**Hand-over after the visit to a trailer fleet**

The fleet ties down machinery on open trailers and wants a ratchet strap buckle, worked by hand, for its own straps. Short handles leave its loads loose. We expect 200,000 a year.

**Must fit**
- Polyester webbing, 50 mm wide and 2.5 mm thick. Drivers leave slack, so three full turns must wind on.
- The short strap has a sewn loop that takes a bar up to 14 mm thick. The fleet changes worn short straps itself, with ordinary spanners.

**Must do**
- Working load 14 kN, with nothing yielding. It must hold twice that, as EN 12195-2 asks.
- The standard hand force of 500 N must leave at least 2.5 kN in the strap, even on a full roll.
- No more than five strokes for one turn of the spindle.
- Stay shut on rough roads, and let go completely in one swing of the handle. Freeing the handle may take 30 N of finger pull at most.
- At least 80 mm of grip for a gloved hand.

**Limits**
- 250 mm long when shut, 115 mm wide, 1.1 kg.
- Outdoors all year, in rain and road salt.
- Works cost below 5 euros.

**Our side**
We are a sheet-metal press shop and have no welding line. The assembly bench is staffed by people who change with the season, so pieces should not fit together the wrong way.

# The design

**What three turns of strap do**

Both ends of the strap wind on together, so each turn adds 5 mm to the radius. On a 24 mm spindle, three turns reach 12 + 15 = 27 mm, and the loaded layer pulls at 25.75 mm. At 14 kN that is 360 N m. Two turns, the usual case, give 14 × 20.75 = 290 N m, so I take 300 N m as the normal torque and check the full roll as well. For the straight pull from spindle to anchor I use 16.3 kN, a sixth more than asked.

The hand sets the handle length. With 500 N at 184 mm it gives 92 N m, or 3.6 kN on a full roll before losses. A 120 mm handle would give 60 N m and 2.3 kN, which fails before any friction is counted. Shut, the handle lies back over the frame. Its end is 193 mm behind the spindle and the frame's nose 29 mm in front, so the length is 222 mm.

**Where the wheels go**

Two ratchet wheels, one on each side, keep the torque even. They could sit inside the frame, beside the strap, or outside it. Inside, each needs 5.6 mm and the walls move apart. The 12 mm anchor bolt then bends with 8.15 kN × 20.35 mm = 166 N m, or 980 MPa, above the 940 MPa yield of class 10.9, so it would have to grow toward the loop's limit of 14 mm. Outside, the walls stay 52 mm apart, the lever is 14.75 mm and the bolt sees 120 N m, or 710 MPa. A 10 mm bolt would reach 1,220 MPa. So each side stacks outward as frame wall, wheel, handle plate, pin.

This leaves 68 mm between the handle plates, too little for the hand. I flare them to 92 mm at the grip. Over the rivet heads that makes 102 mm.

**Frame and handle**

The cost aim rules out forgings, and we cannot weld. The frame is one channel of 2.5 mm C45 sheet, hardened to about 42 HRC. The bolt bears on each wall with 8,150 / (12 × 2.5) = 272 MPa. Two loose walls on spacers would need more joints and another piece to seat the holding pawl's spring; the channel's floor gives up a bent tab for it. The floor starts 27 mm behind the spindle, and its side bends run on forward at a slant. They tie the walls under the pawl slots, yet stay 30 mm from the axis at the strap's edge.

The handle plates come from the same sheet and share one blank, flared to opposite hands. Two riveted rods join them, and one carries the grip.

**Spindle**

A solid bar with a milled slot means machining every piece. Two half-round bars, cropped from drawn wire, leave a 6 mm slot between them and need only cross holes. The section must be ordered specially, but we use 400,000 halves a year. Openings in the wheels key both halves and hold them apart. The slot edges have unlike radii, 1 and 2.2 mm, so a wheel will not go on half a turn round. With 11 teeth that would put it half a tooth out of step. A soft wire pin through each end keeps the stack together.

**Teeth and pawls**

On a full roll each wheel carries 180 N m, or 8.4 kN at a tooth face 21.4 mm out. The face is about 2.3 mm high, so a 5 mm wheel sees 730 MPa. In the frame's 2.5 mm sheet it would be 1,460 MPa, past the yield of about 1,150 MPa.

The holding pawl slides in slots in the frame walls. The wheels press on it 4.05 mm outside the middle of each wall, so it bends with 34 N m. Its middle section, 12.5 × 5 mm, then sees 653 MPa. In 4 mm sheet this would be 1,020 MPa, which holds at 14 kN, but the pawl would be fully plastic at 24 kN, short of the 28 kN it must hold. The drive pawl sees only the hand's torque, 2.15 kN at each wheel on an equal lever of 4.05 mm. Across the spring's eye its section of 15.5 × 3 mm sees about 375 MPa, so 3 mm is enough. Only the wheels and the holding pawl get heavy gauge, which saves mass.

One tooth is 32.7 degrees. The handle works from about 36 to 141 degrees and takes three teeth a stroke, so a turn needs 3.7 strokes.

**Staying shut, and letting go**

I let the edge of the frame's nose do the steering. The drive pawl's wings travel round it:
- Shut, they sit behind a horn that reaches 24 mm from the axis, and the handle cannot lift. A step in each handle plate also stands 0.7 mm behind the holding pawl and keeps it in the teeth.
- In the working stroke they pass over a low arc until a shoulder stops them.
- Pulled back 7.7 mm by the fingers, they clear the shoulder and ride a raised track outside the tooth tips. Near full opening, cams on the handle plates push the holding pawl out too, and the spindle spins free. At 176 degrees the wings drop into a notch, which holds the handle open.

A torsion spring on a lug of the right plate returns the drive pawl. I estimate 9 N at rest and 19 N fully pulled. A coil spring returns the holding pawl.

**Making the rest**

Frame, plates, wheels and holding pawl come from progressive dies, so each keeps one thickness and rounded corners. The drive pawl's finger window runs through its bends, so it is pierced after forming. Rods and bolt are cold headed. The grip has one section from end to end and is sawn from extruded PP, with no mould to pay for. Steel pieces get 8 µm of zinc, and those at 42 HRC or harder are baked afterwards against hydrogen cracking. The M10 lock nut is bought. It seats on the bolt's shoulder, because tightening it on the walls would draw them in on the strap.

**Assembly**

The holding pawl slides in through the right wall, and its squeezed spring drops between pawl and tab. The handle is riveted up separately, with grip, drive pawl and spring inside. A jig holds both pawls back and centres the wheels while the handle goes over them. Its nests are cut to the teeth, so a wheel turned over doesn't go in. The spindle halves are pushed through, the pins fitted and bent, then bolt and nut added.

**Check against the brief**

- Webbing: met. There is 1 mm beside the strap on each side, and 0.5 mm at the feet of the pawls. Outward, the nearest piece to the 27 mm roll is the holding pawl, about 1.7 mm away at the strap's edge.
- Short strap: met. The bar is 12 mm, where the loop takes 14 mm, with 18 and 16 mm spanner flats.
- Nothing yields at 14 kN: missed. The main sections hold, but I expect local yielding at the ends of the frame slots and the roots of the teeth, which the gaps for the 5 mm pawl narrow to 7.6 mm. The wrapped strap also squeezes the spindle halves together, and a crown may yield. Before release the frame needs thicker sheet, the teeth stronger roots and the spindle halves a thicker or harder section, all to be sized by a stress calculation for 14 kN on a full roll. That will use up some of the 0.18 kg to spare, and thicker halves narrow the strap's slot. The model doesn't have these changes yet.
- Twice the working load, 28 kN: to be tested, once the pieces in the point above are sized. By the bending sum above, the holding pawl is fully plastic at 1.5 × 1,150 / 653 × 14 = 37 kN on a full roll. I expect more, because the load shifts toward the walls as the pawl bends, but only a pull test can show it, and whether the other pieces hold too. I would not promise three times the working load.
- 2.5 kN in the strap: to be tested. 3.6 kN is available before friction and the drop back onto a tooth.
- Five strokes a turn: met, 3.7.
- Stays shut, lets go in one swing: met by the geometry; vibration and release under load are to be tested.
- Finger pull: to be tested, estimated at 19 N. The 9 N at rest is light for rough roads: the shock that would lift the pawl over the horn has to be worked out, and the limit of 30 N leaves 11 N for a stronger spring.
- Grip: met, 91.7 mm for the 80 mm asked.
- Length 222 mm of 250 mm and width 102 mm of 115 mm: met. Mass: about 0.92 kg as drawn, to be worked out again once the thicker pieces are sized.
- Weather: to be tested, both the thin zinc in salt and the PP in hard frost.
- Cost: not costed yet; every piece must be priced against the 5 euros before release. Sheet pressings, cropped spindle halves, the shared handle blank and the sawn grip serve it.
- Wrong assembly: missed by the pieces alone. A wheel turned over still slides on, with its teeth backwards; only the jig's nests refuse it. This stays open until the wheels and spindle halves get a key that refuses it too, which isn't in the model yet.

The handle has no return spring; the hand brings it back.

design.py (build123d, millimetres) builds the pieces and their assembly, and ends with product, the parts list, where each made piece names the folder of its shop programs. Its other words: bodies: what moves as one, the first standing still; joins: how the copies of a body hold; joints: a tree, each at 0 in the pose drawn; after: joints that move first; holds_by: the pair that keeps a setting, or hand, or load; stops: copies that meet at the end of a range; followers: pushed along until they touch; springs: their two ends; order: each copy with the way it comes from, and how far; show: about six seconds of the product at work; stands: false if it is held, hung or bolted down; mounted: what a wall, door or bench holds; carries: the load of its use; yearly: how many are made in a year; spec: the ratings, loads, sizes and flows of such a product.

FILE: design.py
"""Ratchet buckle for 50 mm webbing, with a long wide handle."""
from math import asin, atan, cos, degrees, hypot, radians, sin, sqrt, tan

from build123d import *


# Sheet, and the stack from the middle outward: wall, wheel, handle plate
T, BEND_R, K = 2.5, 4, 0.43
PAWL_T, PAWL_BEND_R = 3, 6
HOLD_T, WHEEL_T = 5, 5
CORNER, NICK = T / 2, 0.6  # corner radii: usual, and at working edges
GAP, WALL_X, WING_X = 0.3, 26, 41
WHEEL_X = WALL_X + T + GAP
PLATE_X = WHEEL_X + WHEEL_T + GAP
SLOT_PLAY, SLOT_END_R, FOOT_X, BUMP_H = 0.5, 1.7, WALL_X - 0.5, 1

# Spindle, pins and wheels
AXIS_Z, SPINDLE_POSE = 27, 30
SPINDLE_D, SPINDLE_L, WEB_SLOT = 24, 86, 6
SLOT_EDGE_R = (1, 2.2)  # unlike edges: the wheels go on one way round only, with their teeth in step
BORE_D = SPINDLE_D + 0.4
PIN_D, PIN_HOLE, PIN_BEND_R, PIN_BEND, PIN_SHANK, PIN_LEG = 3, 4, 3, 110, 21.6, 5
PIN_X = PLATE_X + T + GAP + PIN_D / 2
TEETH, TIP_R, ROOT_R, ROOT_FILLET, BACK_R, BACK_ANGLE = 11, 23.5, 19, 1.2, 12, 23
TOOTH, FLANK_PLAY = 360 / TEETH, 0.5  # degrees; with no strap on it, a flank stands just off the holding pawl
KEY_PLAY = 0.1  # round the spindle halves in the wheels

# Handle: along it from the spindle, and toward its top edge; angles from the frame
POSE, STROKE_END, OPEN = 64, 141, 176  # the stroke runs on 3 degrees past its third click
HANDLE_L, TIP_W, HUB_R, WAIST = 184, 18.5, 18, (80, -5.5)
FLARE_FROM, FLARE_TO, FLARE_R, GRIP_X = 94, 145, 7.5, 46
HEAD_AT, HEAD_R, CAM_AT, CAM_R, CAM_FLANK = (2.5, 24.5), 31, (-27, 5), 7, 219
LOCK_EDGE, LOCK_AT, LOCK_DEPTH = 1, 41.5, 6  # along the holding pawl's slot when shut; the step stands square to it
SPACER_AT, ROD_D, RIVET_D, RIVET_H = (62.5, 1), 8, 8.5, 2.5
TAIL_D, RIVET_HOLE = 6, 6.2
GRIP_D, GRIP_RIDGES, RIDGE_R = 16, 6, 0.6
GRIP_WALL, GRIP_RIB, GRIP_FIT = 2, 1.5, 0.2  # ribbed bore
SHUT = degrees(asin(ROD_D / 2 / hypot(*SPACER_AT)) - atan(SPACER_AT[1] / SPACER_AT[0]))  # the spacer rod lies on the walls

# Drive pawl: its slot's tilt and offset on the handle, then lengths from its tip
DRIVE_TILT, DRIVE_FACE = 15, -1.6
DRIVE_SEAT, DRIVE_TRAVEL, DRIVE_LIFT = 19.8, 7.7, 0.6
DRIVE_WING, FOOT_L, FOOT_R, ARM_X = 33, 11.5, 3.5, PLATE_X - 0.5
WINDOW_X, WINDOW_FROM, WINDOW_L, WINDOW_R = 24.5, 31.5, 37.5, 4.5
ARM_FROM, ARM_L, ARM_ANGLE, LIP_L, LIP_ANGLE, LIP_R = 37, 28, -18, 13.5, 37, 5
DRIVE_L = ARM_FROM + ARM_L * cos(radians(ARM_ANGLE)) + LIP_L * cos(radians(LIP_ANGLE)) + PAWL_T / 2
EYE_AT, EYE_L, EYE_W = 21, 14, 4.5
RIB_AT, RIB_L, RIB_TOP = 16.5, 15, 1.5
RIB_X = PLATE_X - BUMP_H - RIB_TOP / 2

# Drive spring: from the spindle, and over the drive pawl's face
WIRE_D, WIRE_BEND_R, CRANK, WIRE_TIP_X = 1.8, 3.6, 30, -15
COIL_R, COIL_TURNS, COIL_PITCH, SHORT_BEND, SHORT_LEG = 4.5, 2.5, 2, 140, 2.9
LUG_W, LUG_GAP, LUG_DEPTH, LUG_SHORT = 4, 3.8, 7.1, 0.8
WIRE_FRONT, WIRE_BACK = WIRE_D / 2 + 0.05, -PAWL_T - WIRE_D / 2 - 0.1
CRANK_X = (WIRE_FRONT - WIRE_BACK) / tan(radians(CRANK)) / 2
WIRE_AT = DRIVE_SEAT + DRIVE_LIFT + EYE_AT - (EYE_W - WIRE_D) / 2
LUG_AT = WIRE_AT + COIL_R
COIL_X = PLATE_X + T - sqrt((COIL_R - WIRE_D / 2) ** 2 - (LUG_W / 2) ** 2)

# Holding pawl: its slot's tilt on the frame (its face lies in line with the spindle's axis), then lengths from its tip
HOLD_TILT = -15
HOLD_SEAT, HOLD_TRAVEL, HOLD_WING, HOLD_FRONT, EAR_AT = 19.8, 8, 21, 10, (21, 28.5)
DIMPLE_AT, DIMPLE_D = 15.5, 5  # half sheared, with square sides
DIMPLE_X = WALL_X - GAP - DIMPLE_D / 2
HOLD_ENTRY = 1.3  # without the wheels it slides this much further, and there passes straight through the right wall
SPIGOT_W, SPIGOT_END, SPRING_SEAT, SPRING_D, SPRING_WIRE = 6, 27.5, 22.5, 11, 1
SPRING_DOWN = 2  # the spring's axis under the pawl's face: above the middle of the sheet, to stay off the tab's bend

# Frame: rearward from the spindle, and above its axis
LOW_R, HORN_R, HORN_FROM, HORN_TO = 18.5, 24, 14.5, 37
NECK_Z, NECK_R, NECK_TO = 0.8, 3, 45
TRACK_FROM, TRACK_TO, TRACK_R, NOTCH_R, NOTCH_W, STOP_R = 24.5, 26.3, 22, 24, PAWL_T + 0.8, 29.5
NOSE_Y, NOSE_R, CHIN_R, CHIN_Y, CHIN_Z = -4.5, 25, 30, 7, -24.2
RELIEF_AT, RELIEF_R = (10, -19), 3.5
BEND_FROM, FLOOR_FROM = 13, 27  # the bends run out aslant: they tie the walls under the slots, and clear three turns of webbing
FLOOR_TO, RELIEF_W = 62, 5
BOLT_Y, END_R, BOLT_HOLE = 82, 13, 12.5
TAB_AT, TAB_W, TAB_L, TAB_RELIEF = 58, 18, 14, 3.5  # square to the pawl's slot; its top and reliefs
BOSS_D, BOSS_H, BOSS_UP = 6.5, 1.5, 1.1  # the spring's last coil hangs on it
WALL_BEND_X, WALL_FOOT, TAB_BEND = WALL_X - BEND_R, T + BEND_R - AXIS_Z, 90 + HOLD_TILT
TAB_ROOT = (TAB_AT - BEND_R - WALL_FOOT * sin(radians(HOLD_TILT))) / cos(radians(HOLD_TILT))
BOSS_AT = BOSS_UP - SPRING_DOWN - Vector(TAB_ROOT, WALL_FOOT).rotate(Axis.Z, -HOLD_TILT).Y
SPRING_L = TAB_AT - HOLD_SEAT - SPRING_SEAT

# Anchor bolt with the head of an ISO 4014 M12, and its ISO 7040 M10 nut
BOLT_D, HEAD_AF, HEAD_H, HEAD_TURN = 12, 18, 7.5, 37
SHANK_L = 2 * (WALL_X + T)  # plain through both walls; the nut seats on its shoulder and can't draw them in
THREAD_D, THREAD_PITCH, THREAD_L, UNDERCUT_D, UNDERCUT_L = 10, 1.5, 15, 7.7, 3.8  # undercut to DIN 76-B
NUT_AF, NUT_H, NUT_COLLAR = 16, 8.4, 3


def at(angle, along, across=0):
    """A point along a ray from the origin, and to the left of it."""
    return tuple(Vector(along, across).rotate(Axis.Z, angle))[:2]


def side(x, angle=0):
    """A plane square to the spindle: its x turned up from the rear by angle, its z to the right."""
    return Plane((x, 0, AXIS_Z), (0, *at(angle, 1)), (1, 0, 0)).location


def profile(corners):
    """A face from its corners, anticlockwise: (x, y, corner radius), and the radius of the side that follows if this is an arc."""
    points = [Vector(*corner[:2]) for corner in corners]
    with BuildSketch() as face:
        with BuildLine():
            for corner, start, end in zip(corners, points, points[1:] + points[:1]):
                RadiusArc(start, end, -corner[3]) if corner[3:] else Line(start, end)
        make_face()
        for corner, point in zip(corners, points):
            if corner[2]:
                fillet(face.vertices().sort_by_distance(point)[0], corner[2])
    return face.sketch


def both_sides(half):
    """The corners of a right half, and their mirror image."""
    return half + [(-x, y, r) for x, y, r in half[::-1]]


def pawl_slot(tilt, face, sheet, start, end):
    """A slot whose rounded ends stop a square wing at start and at end."""
    beyond = SLOT_END_R - sqrt(SLOT_END_R**2 - (SLOT_END_R - SLOT_PLAY / 2) ** 2)
    with BuildSketch() as slot, Locations(at(tilt, (start + end) / 2, face - sheet / 2)):
        RectangleRounded(end - start + 2 * beyond, sheet + SLOT_PLAY, SLOT_END_R, tilt)
    return slot.sketch


def emboss(tops, sheet, height=BUMP_H, slope=45):
    """Raises bumps from the sheet being built, each over a pit; without slope they are half sheared."""
    for z, mode in ((sheet, Mode.ADD), (0, Mode.SUBTRACT)):
        for top in tops.faces():
            extrude(Pos(0, 0, z + height) * top, -height, taper=-slope, mode=mode)


def allowance(angle, radius=BEND_R):
    """The length of flat sheet in a bend."""
    return radians(angle) * (radius + K * T)


def fold(sheet, start, heading, angle, width):
    """Bends up the flange that leaves the flat sheet at start toward heading."""
    root, hinge = Pos(start) * Rot(0, 0, heading), Axis((0, 0, T + BEND_R), (0, -1, 0))
    sheet, beyond = root.inverse() * sheet, Box(100, width, 100, align=(Align.MIN, Align.CENTER, Align.CENTER))
    bend = revolve((sheet & beyond).faces().sort_by(Axis.X)[0], hinge, angle)
    flange = (Pos(-allowance(angle), 0) * sheet & beyond).rotate(hinge, angle)
    return root * (sheet - beyond + bend + flange)


def frame_wall(entry=False):
    shoulder, stop, relief = STROKE_END + DRIVE_TILT, OPEN + DRIVE_TILT, WALL_FOOT + CORNER
    with BuildSketch() as wall:
        add(profile([
            (sqrt(LOW_R**2 - NECK_Z**2), NECK_Z, NECK_R, LOW_R),
            (*at(HORN_FROM, LOW_R), NICK), (*at(HORN_FROM, HORN_R), 2, HORN_R),  # horn: locks the handle shut
            (*at(HORN_TO, HORN_R), CORNER), (*at(HORN_TO, LOW_R), CORNER, LOW_R),  # low arc: the working stroke
            (*at(shoulder, LOW_R, DRIVE_FACE), CORNER), (*at(shoulder, TRACK_FROM, DRIVE_FACE), CORNER, TRACK_R),  # release track
            (*at(stop, TRACK_TO, DRIVE_FACE - NOTCH_W), NICK), (*at(stop, NOTCH_R, DRIVE_FACE - NOTCH_W), NICK),  # notch: holds it open
            (*at(stop, NOTCH_R, DRIVE_FACE), NICK), (*at(stop, STOP_R, DRIVE_FACE), NICK, NOSE_R), (NOSE_Y, -AXIS_Z, 0, CHIN_R),
            (CHIN_Y, CHIN_Z, 3), (*RELIEF_AT, RELIEF_R), (BEND_FROM, WALL_FOOT, 0),
            (FLOOR_TO, WALL_FOOT, 0), (FLOOR_TO, relief, 1.2), (FLOOR_TO + RELIEF_W, relief, RELIEF_R), (FLOOR_TO + 2 * RELIEF_W, -2 * END_R, 3),
            (BOLT_Y, -2 * END_R, 0, END_R), (BOLT_Y + END_R, -END_R, 0, END_R), (BOLT_Y, 0, 0), (NECK_TO, 0, 0)]))
        Circle(BORE_D / 2, mode=Mode.SUBTRACT)
        with Locations((BOLT_Y, -END_R)):
            Circle(BOLT_HOLE / 2, mode=Mode.SUBTRACT)
        add(pawl_slot(HOLD_TILT, 0, HOLD_T, HOLD_SEAT - HOLD_ENTRY, HOLD_SEAT + HOLD_WING + HOLD_TRAVEL), mode=Mode.SUBTRACT)
        if entry:
            with Locations(at(HOLD_TILT, HOLD_SEAT - HOLD_ENTRY + DIMPLE_AT)):  # lets the dimples in, ahead of where they work
                RectangleRounded(DIMPLE_D + SLOT_PLAY, 2 * BUMP_H + SLOT_PLAY, NICK, HOLD_TILT, mode=Mode.SUBTRACT)
    return wall.sketch


def floor_flat():
    """The floor between the bends of the walls, with its tab unfolded."""
    tab, notch = TAB_ROOT + allowance(TAB_BEND), TAB_ROOT - CORNER
    return profile(both_sides([
        (WALL_BEND_X, FLOOR_FROM, 0), (WALL_BEND_X, FLOOR_TO, 0), (TAB_W / 2 + TAB_RELIEF, FLOOR_TO - RELIEF_W, 2),
        (TAB_W / 2 + TAB_RELIEF, notch, 1.5), (TAB_W / 2, notch, 1.5), (TAB_W / 2, tab + TAB_L, 4)]))


def wall_bend():
    """The bend between the floor and the right wall. Its front edge is a straight slant in the flat."""
    hinge = Plane((WALL_BEND_X, BEND_FROM, T + BEND_R), (0, 0, -1), (0, 1, 0))
    scrap = hinge * Polygon((1, 0), (0, -1), (0, -3 * BEND_R), (3 * BEND_R, 0), align=None).face()
    with BuildPart() as bend:
        with BuildSketch(hinge):
            Circle(BEND_R + T)
            Circle(BEND_R, mode=Mode.SUBTRACT)
            Rectangle(2 * BEND_R, 2 * BEND_R, align=(Align.MIN, Align.MAX), mode=Mode.INTERSECT)
        extrude(amount=FLOOR_TO - BEND_FROM)
        add(Solid.extrude_linear_with_rotation(scrap, hinge.origin, (0, FLOOR_FROM - BEND_FROM, 0), 90), mode=Mode.SUBTRACT)
    return bend.part


def make_frame():
    with BuildSketch() as boss, Locations((0, TAB_ROOT + allowance(TAB_BEND) + BOSS_AT)):
        Circle(BOSS_D / 2)
    with BuildPart() as sheet:
        extrude(floor_flat(), T, dir=(0, 0, 1))
        emboss(boss.sketch, T, BOSS_H, slope=0)
    floor, bend = fold(sheet.part, (0, TAB_ROOT), 90, TAB_BEND, TAB_W + TAB_RELIEF), wall_bend()
    with BuildPart() as frame:
        add([floor, bend])
        mirror(bend, Plane.YZ)
        extrude(side(WALL_X) * frame_wall(entry=True), T, dir=(1, 0, 0))
        extrude(side(-WALL_X) * frame_wall(), T, dir=(-1, 0, 0))
    return frame.part


def handle_outline(stretch=0):
    """Seen from the side; stretch lengthens the flare, for the flat blank."""
    neck, grip, half, lock = FLARE_TO + stretch, HANDLE_L + stretch, TIP_W / 2, HOLD_TILT - SHUT
    with BuildSketch() as plate:
        add(profile([
            (*at(CAM_FLANK, HUB_R), 0, HUB_R), (*at(lock, HUB_R, LOCK_EDGE / 2), CORNER),
            (*at(lock, LOCK_AT, LOCK_EDGE), CORNER), (*at(lock, LOCK_AT, -LOCK_DEPTH), CORNER),  # step: keeps the holding pawl in the teeth when shut
            (*WAIST, 30), (neck, -half, 0), (grip, -half, 0, half), (grip + half, 0, 0, half), (grip, half, 0), (neck, half, 0),
            (*HEAD_AT, 20, HEAD_R), (*CAM_AT, CAM_R)]))  # cam: pushes the holding pawl out when open
        Circle(BORE_D / 2, mode=Mode.SUBTRACT)
        with Locations(SPACER_AT, (grip, 0)):
            Circle(RIVET_HOLE / 2, mode=Mode.SUBTRACT)
        add(pawl_slot(DRIVE_TILT, DRIVE_FACE, PAWL_T, DRIVE_SEAT, DRIVE_SEAT + DRIVE_WING + DRIVE_TRAVEL), mode=Mode.SUBTRACT)
        with Locations(Rot(0, 0, DRIVE_TILT) * Pos(LUG_AT, DRIVE_FACE - PAWL_T - SLOT_PLAY / 2)):  # the spring's lug
            with GridLocations(LUG_W + LUG_GAP, 0, 2, 1), Locations((0, CORNER)):
                RectangleRounded(LUG_GAP, LUG_DEPTH + CORNER, CORNER, align=(Align.CENTER, Align.MAX), mode=Mode.SUBTRACT)
            Rectangle(LUG_W + LUG_GAP, 2 * LUG_SHORT, mode=Mode.SUBTRACT)
    return plate.sketch


def handle_plate(hand):
    """hand: 1 flares toward +z, -1 toward -z."""
    inner, outer = T / 2, T / 2 + hand * (GRIP_X - PLATE_X)
    with BuildPart() as plate:
        with BuildSketch(Plane.XZ):
            with BuildLine():
                FilletPolyline((-HEAD_R, inner), (FLARE_FROM, inner), (FLARE_TO, outer), (HANDLE_L + TIP_W, outer), radius=FLARE_R + T / 2)
            trace(line_width=T)
        extrude(amount=HEAD_R, both=True)
        extrude(handle_outline(), GRIP_X, both=True, mode=Mode.INTERSECT)
    return plate.part


def make_right_handle_plate():
    return handle_plate(1)


def make_left_handle_plate():
    return handle_plate(-1)


def drive_pawl_outline(length=DRIVE_L):
    return profile(both_sides([
        (FOOT_X, FOOT_L, FOOT_R), (FOOT_X, 0, NICK), (WING_X, 0, CORNER), (WING_X, DRIVE_WING, 2),
        (ARM_X, DRIVE_WING, 0.5), (ARM_X, length, LIP_R)]))


def drive_pawl_openings():
    """The finger window, and the eye for the spring's leg."""
    with BuildSketch() as openings:
        with Locations((0, WINDOW_FROM + WINDOW_L / 2)):
            RectangleRounded(2 * WINDOW_X, WINDOW_L, WINDOW_R)
        with Locations((0, EYE_AT)):
            SlotOverall(EYE_L, EYE_W)
    return openings.sketch


def drive_pawl_form(extra=0):
    """The formed sheet before it is trimmed; extra runs it on at every side, for the tool's faces."""
    knee = Vector(ARM_FROM, PAWL_T / 2)
    elbow = knee + at(ARM_ANGLE, ARM_L)
    with BuildSketch() as ribs, GridLocations(2 * RIB_X, 0, 2, 1), Locations((0, RIB_AT)):
        SlotOverall(RIB_L, RIB_TOP, rotation=90)
    with BuildPart() as form:
        with BuildSketch(Plane.YZ):
            with BuildLine():
                FilletPolyline((-extra, PAWL_T / 2), knee, elbow, elbow + at(LIP_ANGLE, LIP_L + extra), radius=PAWL_BEND_R + PAWL_T / 2)
            trace(line_width=PAWL_T)
        extrude(amount=WING_X + extra, both=True)
        emboss(ribs.sketch, PAWL_T)
    return form.part


def make_drive_pawl():
    with BuildPart() as pawl:
        add(drive_pawl_form())
        extrude(drive_pawl_outline(), LIP_L, both=True, mode=Mode.INTERSECT)
        extrude(drive_pawl_openings(), LIP_L, both=True, mode=Mode.SUBTRACT)
    return pawl.part


def holding_pawl_flat():
    return profile(both_sides([
        (FOOT_X - 8, HOLD_FRONT, 15), (FOOT_X, HOLD_FRONT - 0.5, 2), (FOOT_X, 0, NICK), (WING_X, 0, CORNER), (WING_X - 1, HOLD_WING, CORNER),
        (FOOT_X - 0.5, HOLD_WING, CORNER), (*EAR_AT, 3), (SPRING_D / 2 + 2, SPRING_SEAT, 2),
        (SPIGOT_W / 2, SPRING_SEAT, 0.7), (SPIGOT_W / 2, SPIGOT_END, CORNER)]))


def make_holding_pawl():
    with BuildSketch() as dimples, GridLocations(2 * DIMPLE_X, 0, 2, 1), Locations((0, DIMPLE_AT)):
        Circle(DIMPLE_D / 2)
    with BuildPart() as pawl:
        extrude(holding_pawl_flat(), HOLD_T, dir=(0, 0, 1))
        emboss(dimples.sketch, HOLD_T, slope=0)
    return pawl.part


def half_round(play=0):
    """The section of a spindle half; play widens it for the wheel's opening."""
    r, flat = SPINDLE_D / 2 + play, WEB_SLOT / 2 - play
    half = sqrt(r**2 - flat**2)
    return profile([(-half, flat, SLOT_EDGE_R[1] + play), (half, flat, SLOT_EDGE_R[0] + play, r)])


def wheel_flat():
    faces = [HOLD_TILT + FLANK_PLAY - SPINDLE_POSE + k * TOOTH for k in range(TEETH)]
    with BuildSketch() as wheel:
        add(profile([corner for a in faces for corner in (
            (*at(a, ROOT_R), ROOT_FILLET), (*at(a, TIP_R), 0.8, BACK_R), (*at(a + BACK_ANGLE, ROOT_R), ROOT_FILLET))]))
        add(half_round(KEY_PLAY), mode=Mode.SUBTRACT)
        mirror(half_round(KEY_PLAY), Plane.XZ, mode=Mode.SUBTRACT)
    return wheel.sketch


def make_ratchet_wheel():
    with BuildPart() as wheel:
        extrude(wheel_flat(), WHEEL_T, dir=(0, 0, 1))
    return wheel.part


def make_spindle_half():
    with BuildPart() as bar:
        extrude(half_round(), SPINDLE_L / 2, both=True)
        with Locations(Plane.XZ), GridLocations(0, 2 * PIN_X, 1, 2):
            Hole(PIN_HOLE / 2)
    return bar.part


def round_wire(path, d):
    with BuildPart() as wire:
        with BuildSketch(Plane(path @ 0, z_dir=path % 0)):
            Circle(d / 2)
        sweep(path=path)
    return wire.part


def make_retaining_pin(closed=True):
    """The second end is bent over after fitting."""
    with BuildLine() as path:
        shank = Line((0, -PIN_SHANK / 2), (0, PIN_SHANK / 2))
        for end in (1, 0) if closed else (1,):
            bend = JernArc(shank @ end, shank @ end, PIN_BEND_R, -PIN_BEND)
            Line(bend @ 1, bend @ 1 + (bend % 1) * PIN_LEG)
        if not closed:
            Line(shank @ 0, shank @ 0 - (0, bend.length + PIN_LEG))
    return round_wire(path.wire(), PIN_D)


def drive_spring_path():
    """From the tip on the drive pawl's face, through its eye and round the lug, to the short leg on the right plate."""
    coil = Plane((COIL_X, LUG_AT, WIRE_BACK), (0, -1, 0), (0, 0, -1)) * Helix(COIL_PITCH, COIL_TURNS * COIL_PITCH, COIL_R, lefthand=True)
    with BuildLine() as path:
        FilletPolyline((WIRE_TIP_X, WIRE_AT, WIRE_FRONT), (-CRANK_X, WIRE_AT, WIRE_FRONT), (CRANK_X, WIRE_AT, WIRE_BACK), coil @ 0, radius=WIRE_BEND_R)
        add(coil)
        bend = TangentArc(coil @ 1, coil @ 1 + (0, WIRE_BEND_R) + at(-90 - SHORT_BEND, WIRE_BEND_R), tangent=(-1, 0, 0))
        Line(bend @ 1, bend @ 1 + (bend % 1) * SHORT_LEG)
    return path.wire()


def make_drive_spring():
    return round_wire(drive_spring_path(), WIRE_D)


def make_holding_spring():
    with BuildPart() as spring:
        with BuildSketch():
            Circle(SPRING_D / 2)
            Circle(SPRING_D / 2 - SPRING_WIRE, mode=Mode.SUBTRACT)
        extrude(amount=SPRING_L)
    return spring.part


def riveted_rod(shoulder):
    with BuildPart() as rod:
        Cylinder(ROD_D / 2, 2 * shoulder)
        Cylinder(TAIL_D / 2, 2 * (shoulder + T))
        with Locations(*[(0, 0, way * (shoulder + T + RIVET_H / 2)) for way in (1, -1)]):
            Cylinder(RIVET_D / 2, RIVET_H)
        rims = rod.edges().filter_by(GeomType.CIRCLE).sort_by(Axis.Z)
        fillet([rims[0], rims[-1]], RIVET_H / 2)
    return rod.part


def make_spacer_rod():
    return riveted_rod(PLATE_X)


def make_grip_rod():
    return riveted_rod(GRIP_X)

def grip_section():
    with BuildSketch() as section:
        Circle(GRIP_D / 2)
        with PolarLocations((GRIP_D - RIDGE_R) / 2, GRIP_RIDGES, start_angle=180 / GRIP_RIDGES):
            Circle(RIDGE_R)
        Circle(GRIP_D / 2 - GRIP_WALL, mode=Mode.SUBTRACT)
        with PolarLocations((ROD_D + GRIP_WALL) / 2, GRIP_RIDGES, start_angle=180 / GRIP_RIDGES):
            Rectangle(2 * GRIP_WALL, GRIP_RIB)
        Circle((ROD_D - GRIP_FIT) / 2, mode=Mode.SUBTRACT)
    return section.sketch


def make_grip():
    with BuildPart() as grip:
        extrude(grip_section(), GRIP_X - GAP / 2, both=True)
    return grip.part


def hexagon_crown(flats, height):
    """The round head, as (radius, height) corners, that the hexagon is cut from."""
    r = flats / 2
    return [(0, 0), (r - 0.5, 0), (r + 2, 1.2), (r + 2, height - 2), (r - 1.5, height), (0, height)]

def hexagon(flats, height):
    with BuildPart() as head:
        with BuildSketch():
            RegularPolygon(flats / 2, 6, major_radius=False)
        extrude(amount=height)
        with BuildSketch(Plane.XZ):
            Polygon(*hexagon_crown(flats, height), align=None)
        revolve(axis=Axis.Z, mode=Mode.INTERSECT)
    return head.part


def make_anchor_bolt():
    with BuildPart() as bolt:
        for d, top, length in ((BOLT_D, 0, SHANK_L), (UNDERCUT_D, SHANK_L, UNDERCUT_L), (THREAD_D, SHANK_L + UNDERCUT_L, THREAD_L - UNDERCUT_L)):
            with Locations((0, 0, -top - length / 2)):
                Cylinder(d / 2, length)
        add(hexagon(HEAD_AF, HEAD_H))
    return bolt.part


def make_lock_nut():
    with BuildPart() as nut:
        add(hexagon(NUT_AF, NUT_H))
        Cylinder(NUT_AF / 2 - 1.5, NUT_H + NUT_COLLAR, align=(Align.CENTER, Align.CENTER, Align.MIN))
        fillet(nut.faces().sort_by(Axis.Z)[-1].edges(), 1)
        Hole(THREAD_D / 2)
    return nut.part


# The pawls' planes: x across, y along the slot, z = 0 on the pawl's face
DRIVE = Pos(0, 0, AXIS_Z) * Rot(POSE + DRIVE_TILT, 0, 0) * Pos(0, 0, DRIVE_FACE)
HOLD = Pos(0, 0, AXIS_Z) * Rot(HOLD_TILT, 0, 0)

if __name__ == "__main__":
    wheel, half, pin = make_ratchet_wheel(), make_spindle_half(), make_retaining_pin()
    assembly = Compound(children=[
        Pos(0, 0, 0) * make_frame(),  # Frame-1
        side(PLATE_X, POSE) * make_right_handle_plate(),  # Right handle plate-1
        side(-PLATE_X - T, POSE) * make_left_handle_plate(),  # Left handle plate-1
        side(0, POSE) * Pos(SPACER_AT) * make_spacer_rod(),  # Spacer rod-1
        side(0, POSE) * Pos(HANDLE_L, 0) * make_grip_rod(),  # Grip rod-1
        side(0, POSE) * Pos(HANDLE_L, 0) * make_grip(),  # Grip-1
        DRIVE * Pos(0, DRIVE_SEAT + DRIVE_LIFT, -PAWL_T) * make_drive_pawl(),  # Drive pawl-1
        DRIVE * make_drive_spring(),  # Drive spring-1
        HOLD * Pos(0, HOLD_SEAT, -HOLD_T) * make_holding_pawl(),  # Holding pawl-1
        HOLD * Pos(0, HOLD_SEAT + SPRING_SEAT, -SPRING_DOWN) * Rot(-90, 0, 0) * make_holding_spring(),  # Holding spring-1
        *[side(x, SPINDLE_POSE) * wheel for x in (WHEEL_X, -WHEEL_X - WHEEL_T)],  # Ratchet wheel
        *[side(0, SPINDLE_POSE) * Rot(flip, 0, 0) * half for flip in (0, 180)],  # Spindle half
        *[side(x, SPINDLE_POSE) * pin for x in (PIN_X, -PIN_X)],  # Retaining pin
        side(WALL_X + T) * Pos(BOLT_Y, -END_R) * Rot(0, 0, HEAD_TURN) * make_anchor_bolt(),  # Anchor bolt-1
        side(-WALL_X - T) * Pos(BOLT_Y, -END_R) * Rot(180, 0, 0) * make_lock_nut(),  # Lock nut-1
    ])


def made(name, material, finish="zinc steel", **more):
    return {name: {"folder": name.lower().replace(" ", "_"), "material": material, "finish": finish, **more}}


def spot(plane, *point):
    return list((plane * Pos(*point)).position)


def ray(angle, length=1):
    return [0, *at(angle, length)]


RIGHT, LEFT, AXLE = [1, 0, 0], [-1, 0, 0], [0, 0, AXIS_Z]
PULLED = DRIVE_TRAVEL - DRIVE_LIFT
BITE = 8  # degrees that the handle rises until the drive pawl meets a tooth
PLATES, RODS = ["Right handle plate-1", "Left handle plate-1"], ["Spacer rod-1", "Grip rod-1"]
HALVES, PINS = ["Spindle half-1", "Spindle half-2"], ["Retaining pin-1", "Retaining pin-2"]

product = {
    "name": "Ratchet buckle",
    "yearly": 200000,
    "pieces": {
        **made("Frame", "steel C45"),
        **made("Right handle plate", "steel C45"),
        **made("Left handle plate", "steel C45"),
        **made("Spacer rod", "cold-heading steel C10C", set=True),
        **made("Grip rod", "cold-heading steel C10C", "yellow zinc steel", set=True),
        **made("Grip", "PP", "black plastic"),
        **made("Drive pawl", "steel C45"),
        **made("Drive spring", "spring steel", flexible=True),
        **made("Holding pawl", "steel C45"),
        **made("Holding spring", "spring steel"),
        **made("Ratchet wheel", "steel C45"),
        **made("Spindle half", "bolt steel 23MnB4"),
        **made("Retaining pin", "mild steel S235", set=True),
        **made("Anchor bolt", "bolt steel 23MnB4", threads=[
            {"male": True, "d": THREAD_D, "pitch": THREAD_PITCH, "from": [0, 0, -SHANK_L - UNDERCUT_L], "to": [0, 0, -SHANK_L - THREAD_L]}]),
        "Lock nut": {"bought": "nylon-insert lock nut M10, ISO 7040, class 8, zinc plated", "finish": "zinc steel", "material": "steel", "grams": 11,
                     "threads": [{"male": False, "d": THREAD_D, "pitch": THREAD_PITCH, "from": [0, 0, 0], "to": [0, 0, NUT_H + NUT_COLLAR]}]}},
    "bodies": {
        "frame": ["Frame-1"],
        "handle": [*PLATES, *RODS, "Grip-1", "Drive spring-1"],
        "spindle": [*HALVES, *PINS, "Ratchet wheel-1", "Ratchet wheel-2"],
        "drive pawl": ["Drive pawl-1"],
        "holding pawl": ["Holding pawl-1"]},
    # The pins lie loose in their holes, kept by their bent ends; the wheels' openings key the spindle halves.
    "joins": [*[[rod, plate, "stake"] for rod in RODS for plate in PLATES], ["Grip-1", "Grip rod-1", "press"]],
    "joints": [
        # It is caught only shut and open. In the working stroke it swings by hand without the latch, and may sink back
        {"name": "handle", "type": "hinge", "on": "frame", "moves": "handle", "at": AXLE, "axis": RIGHT,
         "range": [SHUT - POSE, OPEN - POSE], "after": {"latch": PULLED}, "holds_by": "posed"},
        # The drive pawl turns it forward; it runs back only with the handle open
        {"name": "spindle", "type": "hinge", "on": "frame", "moves": "spindle", "at": AXLE, "axis": RIGHT,
         "holds_by": ["Holding pawl-1", "Ratchet wheel-1"]},
        {"name": "latch", "type": "slide", "on": "handle", "moves": "drive pawl", "at": spot(DRIVE, 0, DRIVE_SEAT, 0),
         "axis": ray(POSE + DRIVE_TILT), "range": [-DRIVE_LIFT, PULLED]},
        {"name": "holding", "type": "slide", "on": "frame", "moves": "holding pawl", "at": spot(HOLD, 0, HOLD_SEAT, 0),
         "axis": ray(HOLD_TILT), "range": [0, HOLD_TRAVEL]}],
    "stops": [{"joint": "handle", "at": SHUT - POSE, "between": ["Spacer rod-1", "Frame-1"]},
              {"joint": "handle", "at": OPEN - POSE, "between": ["Drive pawl-1", "Frame-1"]},
              {"joint": "latch", "at": PULLED, "between": ["Drive pawl-1", "Right handle plate-1"]},
              {"joint": "holding", "at": HOLD_TRAVEL, "between": ["Holding pawl-1", "Frame-1"]}],
    "followers": [{"joint": "holding", "between": ["Holding pawl-1", "Ratchet wheel-1", "Right handle plate-1"], "toward": -1},
                  {"joint": "latch", "between": ["Drive pawl-1", "Ratchet wheel-1", "Frame-1"], "toward": -1}],
    "springs": [
        {"copy": "Holding spring-1", "from": ["holding pawl", spot(HOLD, 0, TAB_AT - SPRING_L, -SPRING_DOWN)], "to": ["frame", spot(HOLD, 0, TAB_AT, -SPRING_DOWN)]},
        {"copy": "Drive spring-1", "from": ["handle", spot(DRIVE, drive_spring_path() @ 1)], "to": ["drive pawl", spot(DRIVE, WIRE_TIP_X, WIRE_AT, WIRE_FRONT)]}],
    "order": [
        {"put": ["Frame-1"]},
        {"put": ["Holding pawl-1"], "path": [ray(HOLD_TILT, -HOLD_ENTRY), [2 * WING_X, 0, 0]]},
        # Squeezed to 10 mm, the spring drops in between spigot and boss; seated on both, it keeps the pawl in the frame.
        {"put": ["Holding spring-1"], "from": ray(HOLD_TILT + 90), "travel": 40},
        {"group": "handle", "steps": [
            {"put": ["Right handle plate-1"]},
            {"put": ["Drive spring-1"], "from": LEFT, "travel": 20},  # its coil is hooked over the lug
            {"put": RODS, "from": LEFT, "travel": 20},
            {"put": ["Grip-1"], "from": LEFT, "travel": 110},
            {"put": ["Drive pawl-1"], "from": LEFT, "travel": 90},  # the spring's leg is sprung through its eye
            {"put": ["Left handle plate-1"], "from": LEFT, "travel": 20}]},
        # A jig holds both pawls back and centres the wheels until the spindle is in.
        {"put": ["Ratchet wheel-1"], "from": RIGHT, "travel": 30},
        {"put": ["Ratchet wheel-2"], "from": LEFT, "travel": 30},
        {"put": ["@handle"], "from": ray(POSE + DRIVE_TILT), "travel": 70},
        {"put": HALVES, "from": RIGHT, "travel": 100},
        {"put": PINS, "from": ray(SPINDLE_POSE + 90), "travel": 50},
        {"put": ["Anchor bolt-1"], "from": RIGHT, "travel": 90},
        {"put": ["Lock nut-1"], "from": LEFT, "travel": 30}],
    "show": [
        {"move": {"handle": BITE}, "seconds": 0.2},
        {"move": {"handle": BITE + 2 * TOOTH, "spindle": 2 * TOOTH}, "seconds": 1},
        {"move": {"handle": BITE - TOOTH - 2}, "seconds": 1},
        {"move": {"handle": BITE - TOOTH}, "seconds": 0.1},
        {"move": {"handle": BITE + 2 * TOOTH, "spindle": 5 * TOOTH}, "seconds": 1.3},
        {"move": {"latch": PULLED}, "seconds": 0.4},
        {"move": {"handle": OPEN - POSE}, "seconds": 1},
        {"move": {"spindle": -6 * TOOTH}, "seconds": 1}],
    "stands": False, "mounted": ["Anchor bolt-1"],  # in use it hangs between two straps, the short one looped round the bolt
    "carries": [{"on": HALVES, "newtons": 16300, "way": [0, -1, 0]}],
    "spec": {"grams": 920, "loads": [{"joint": "handle", "newtons": 500}, {"joint": "spindle", "newton_metres": 300}]},
}
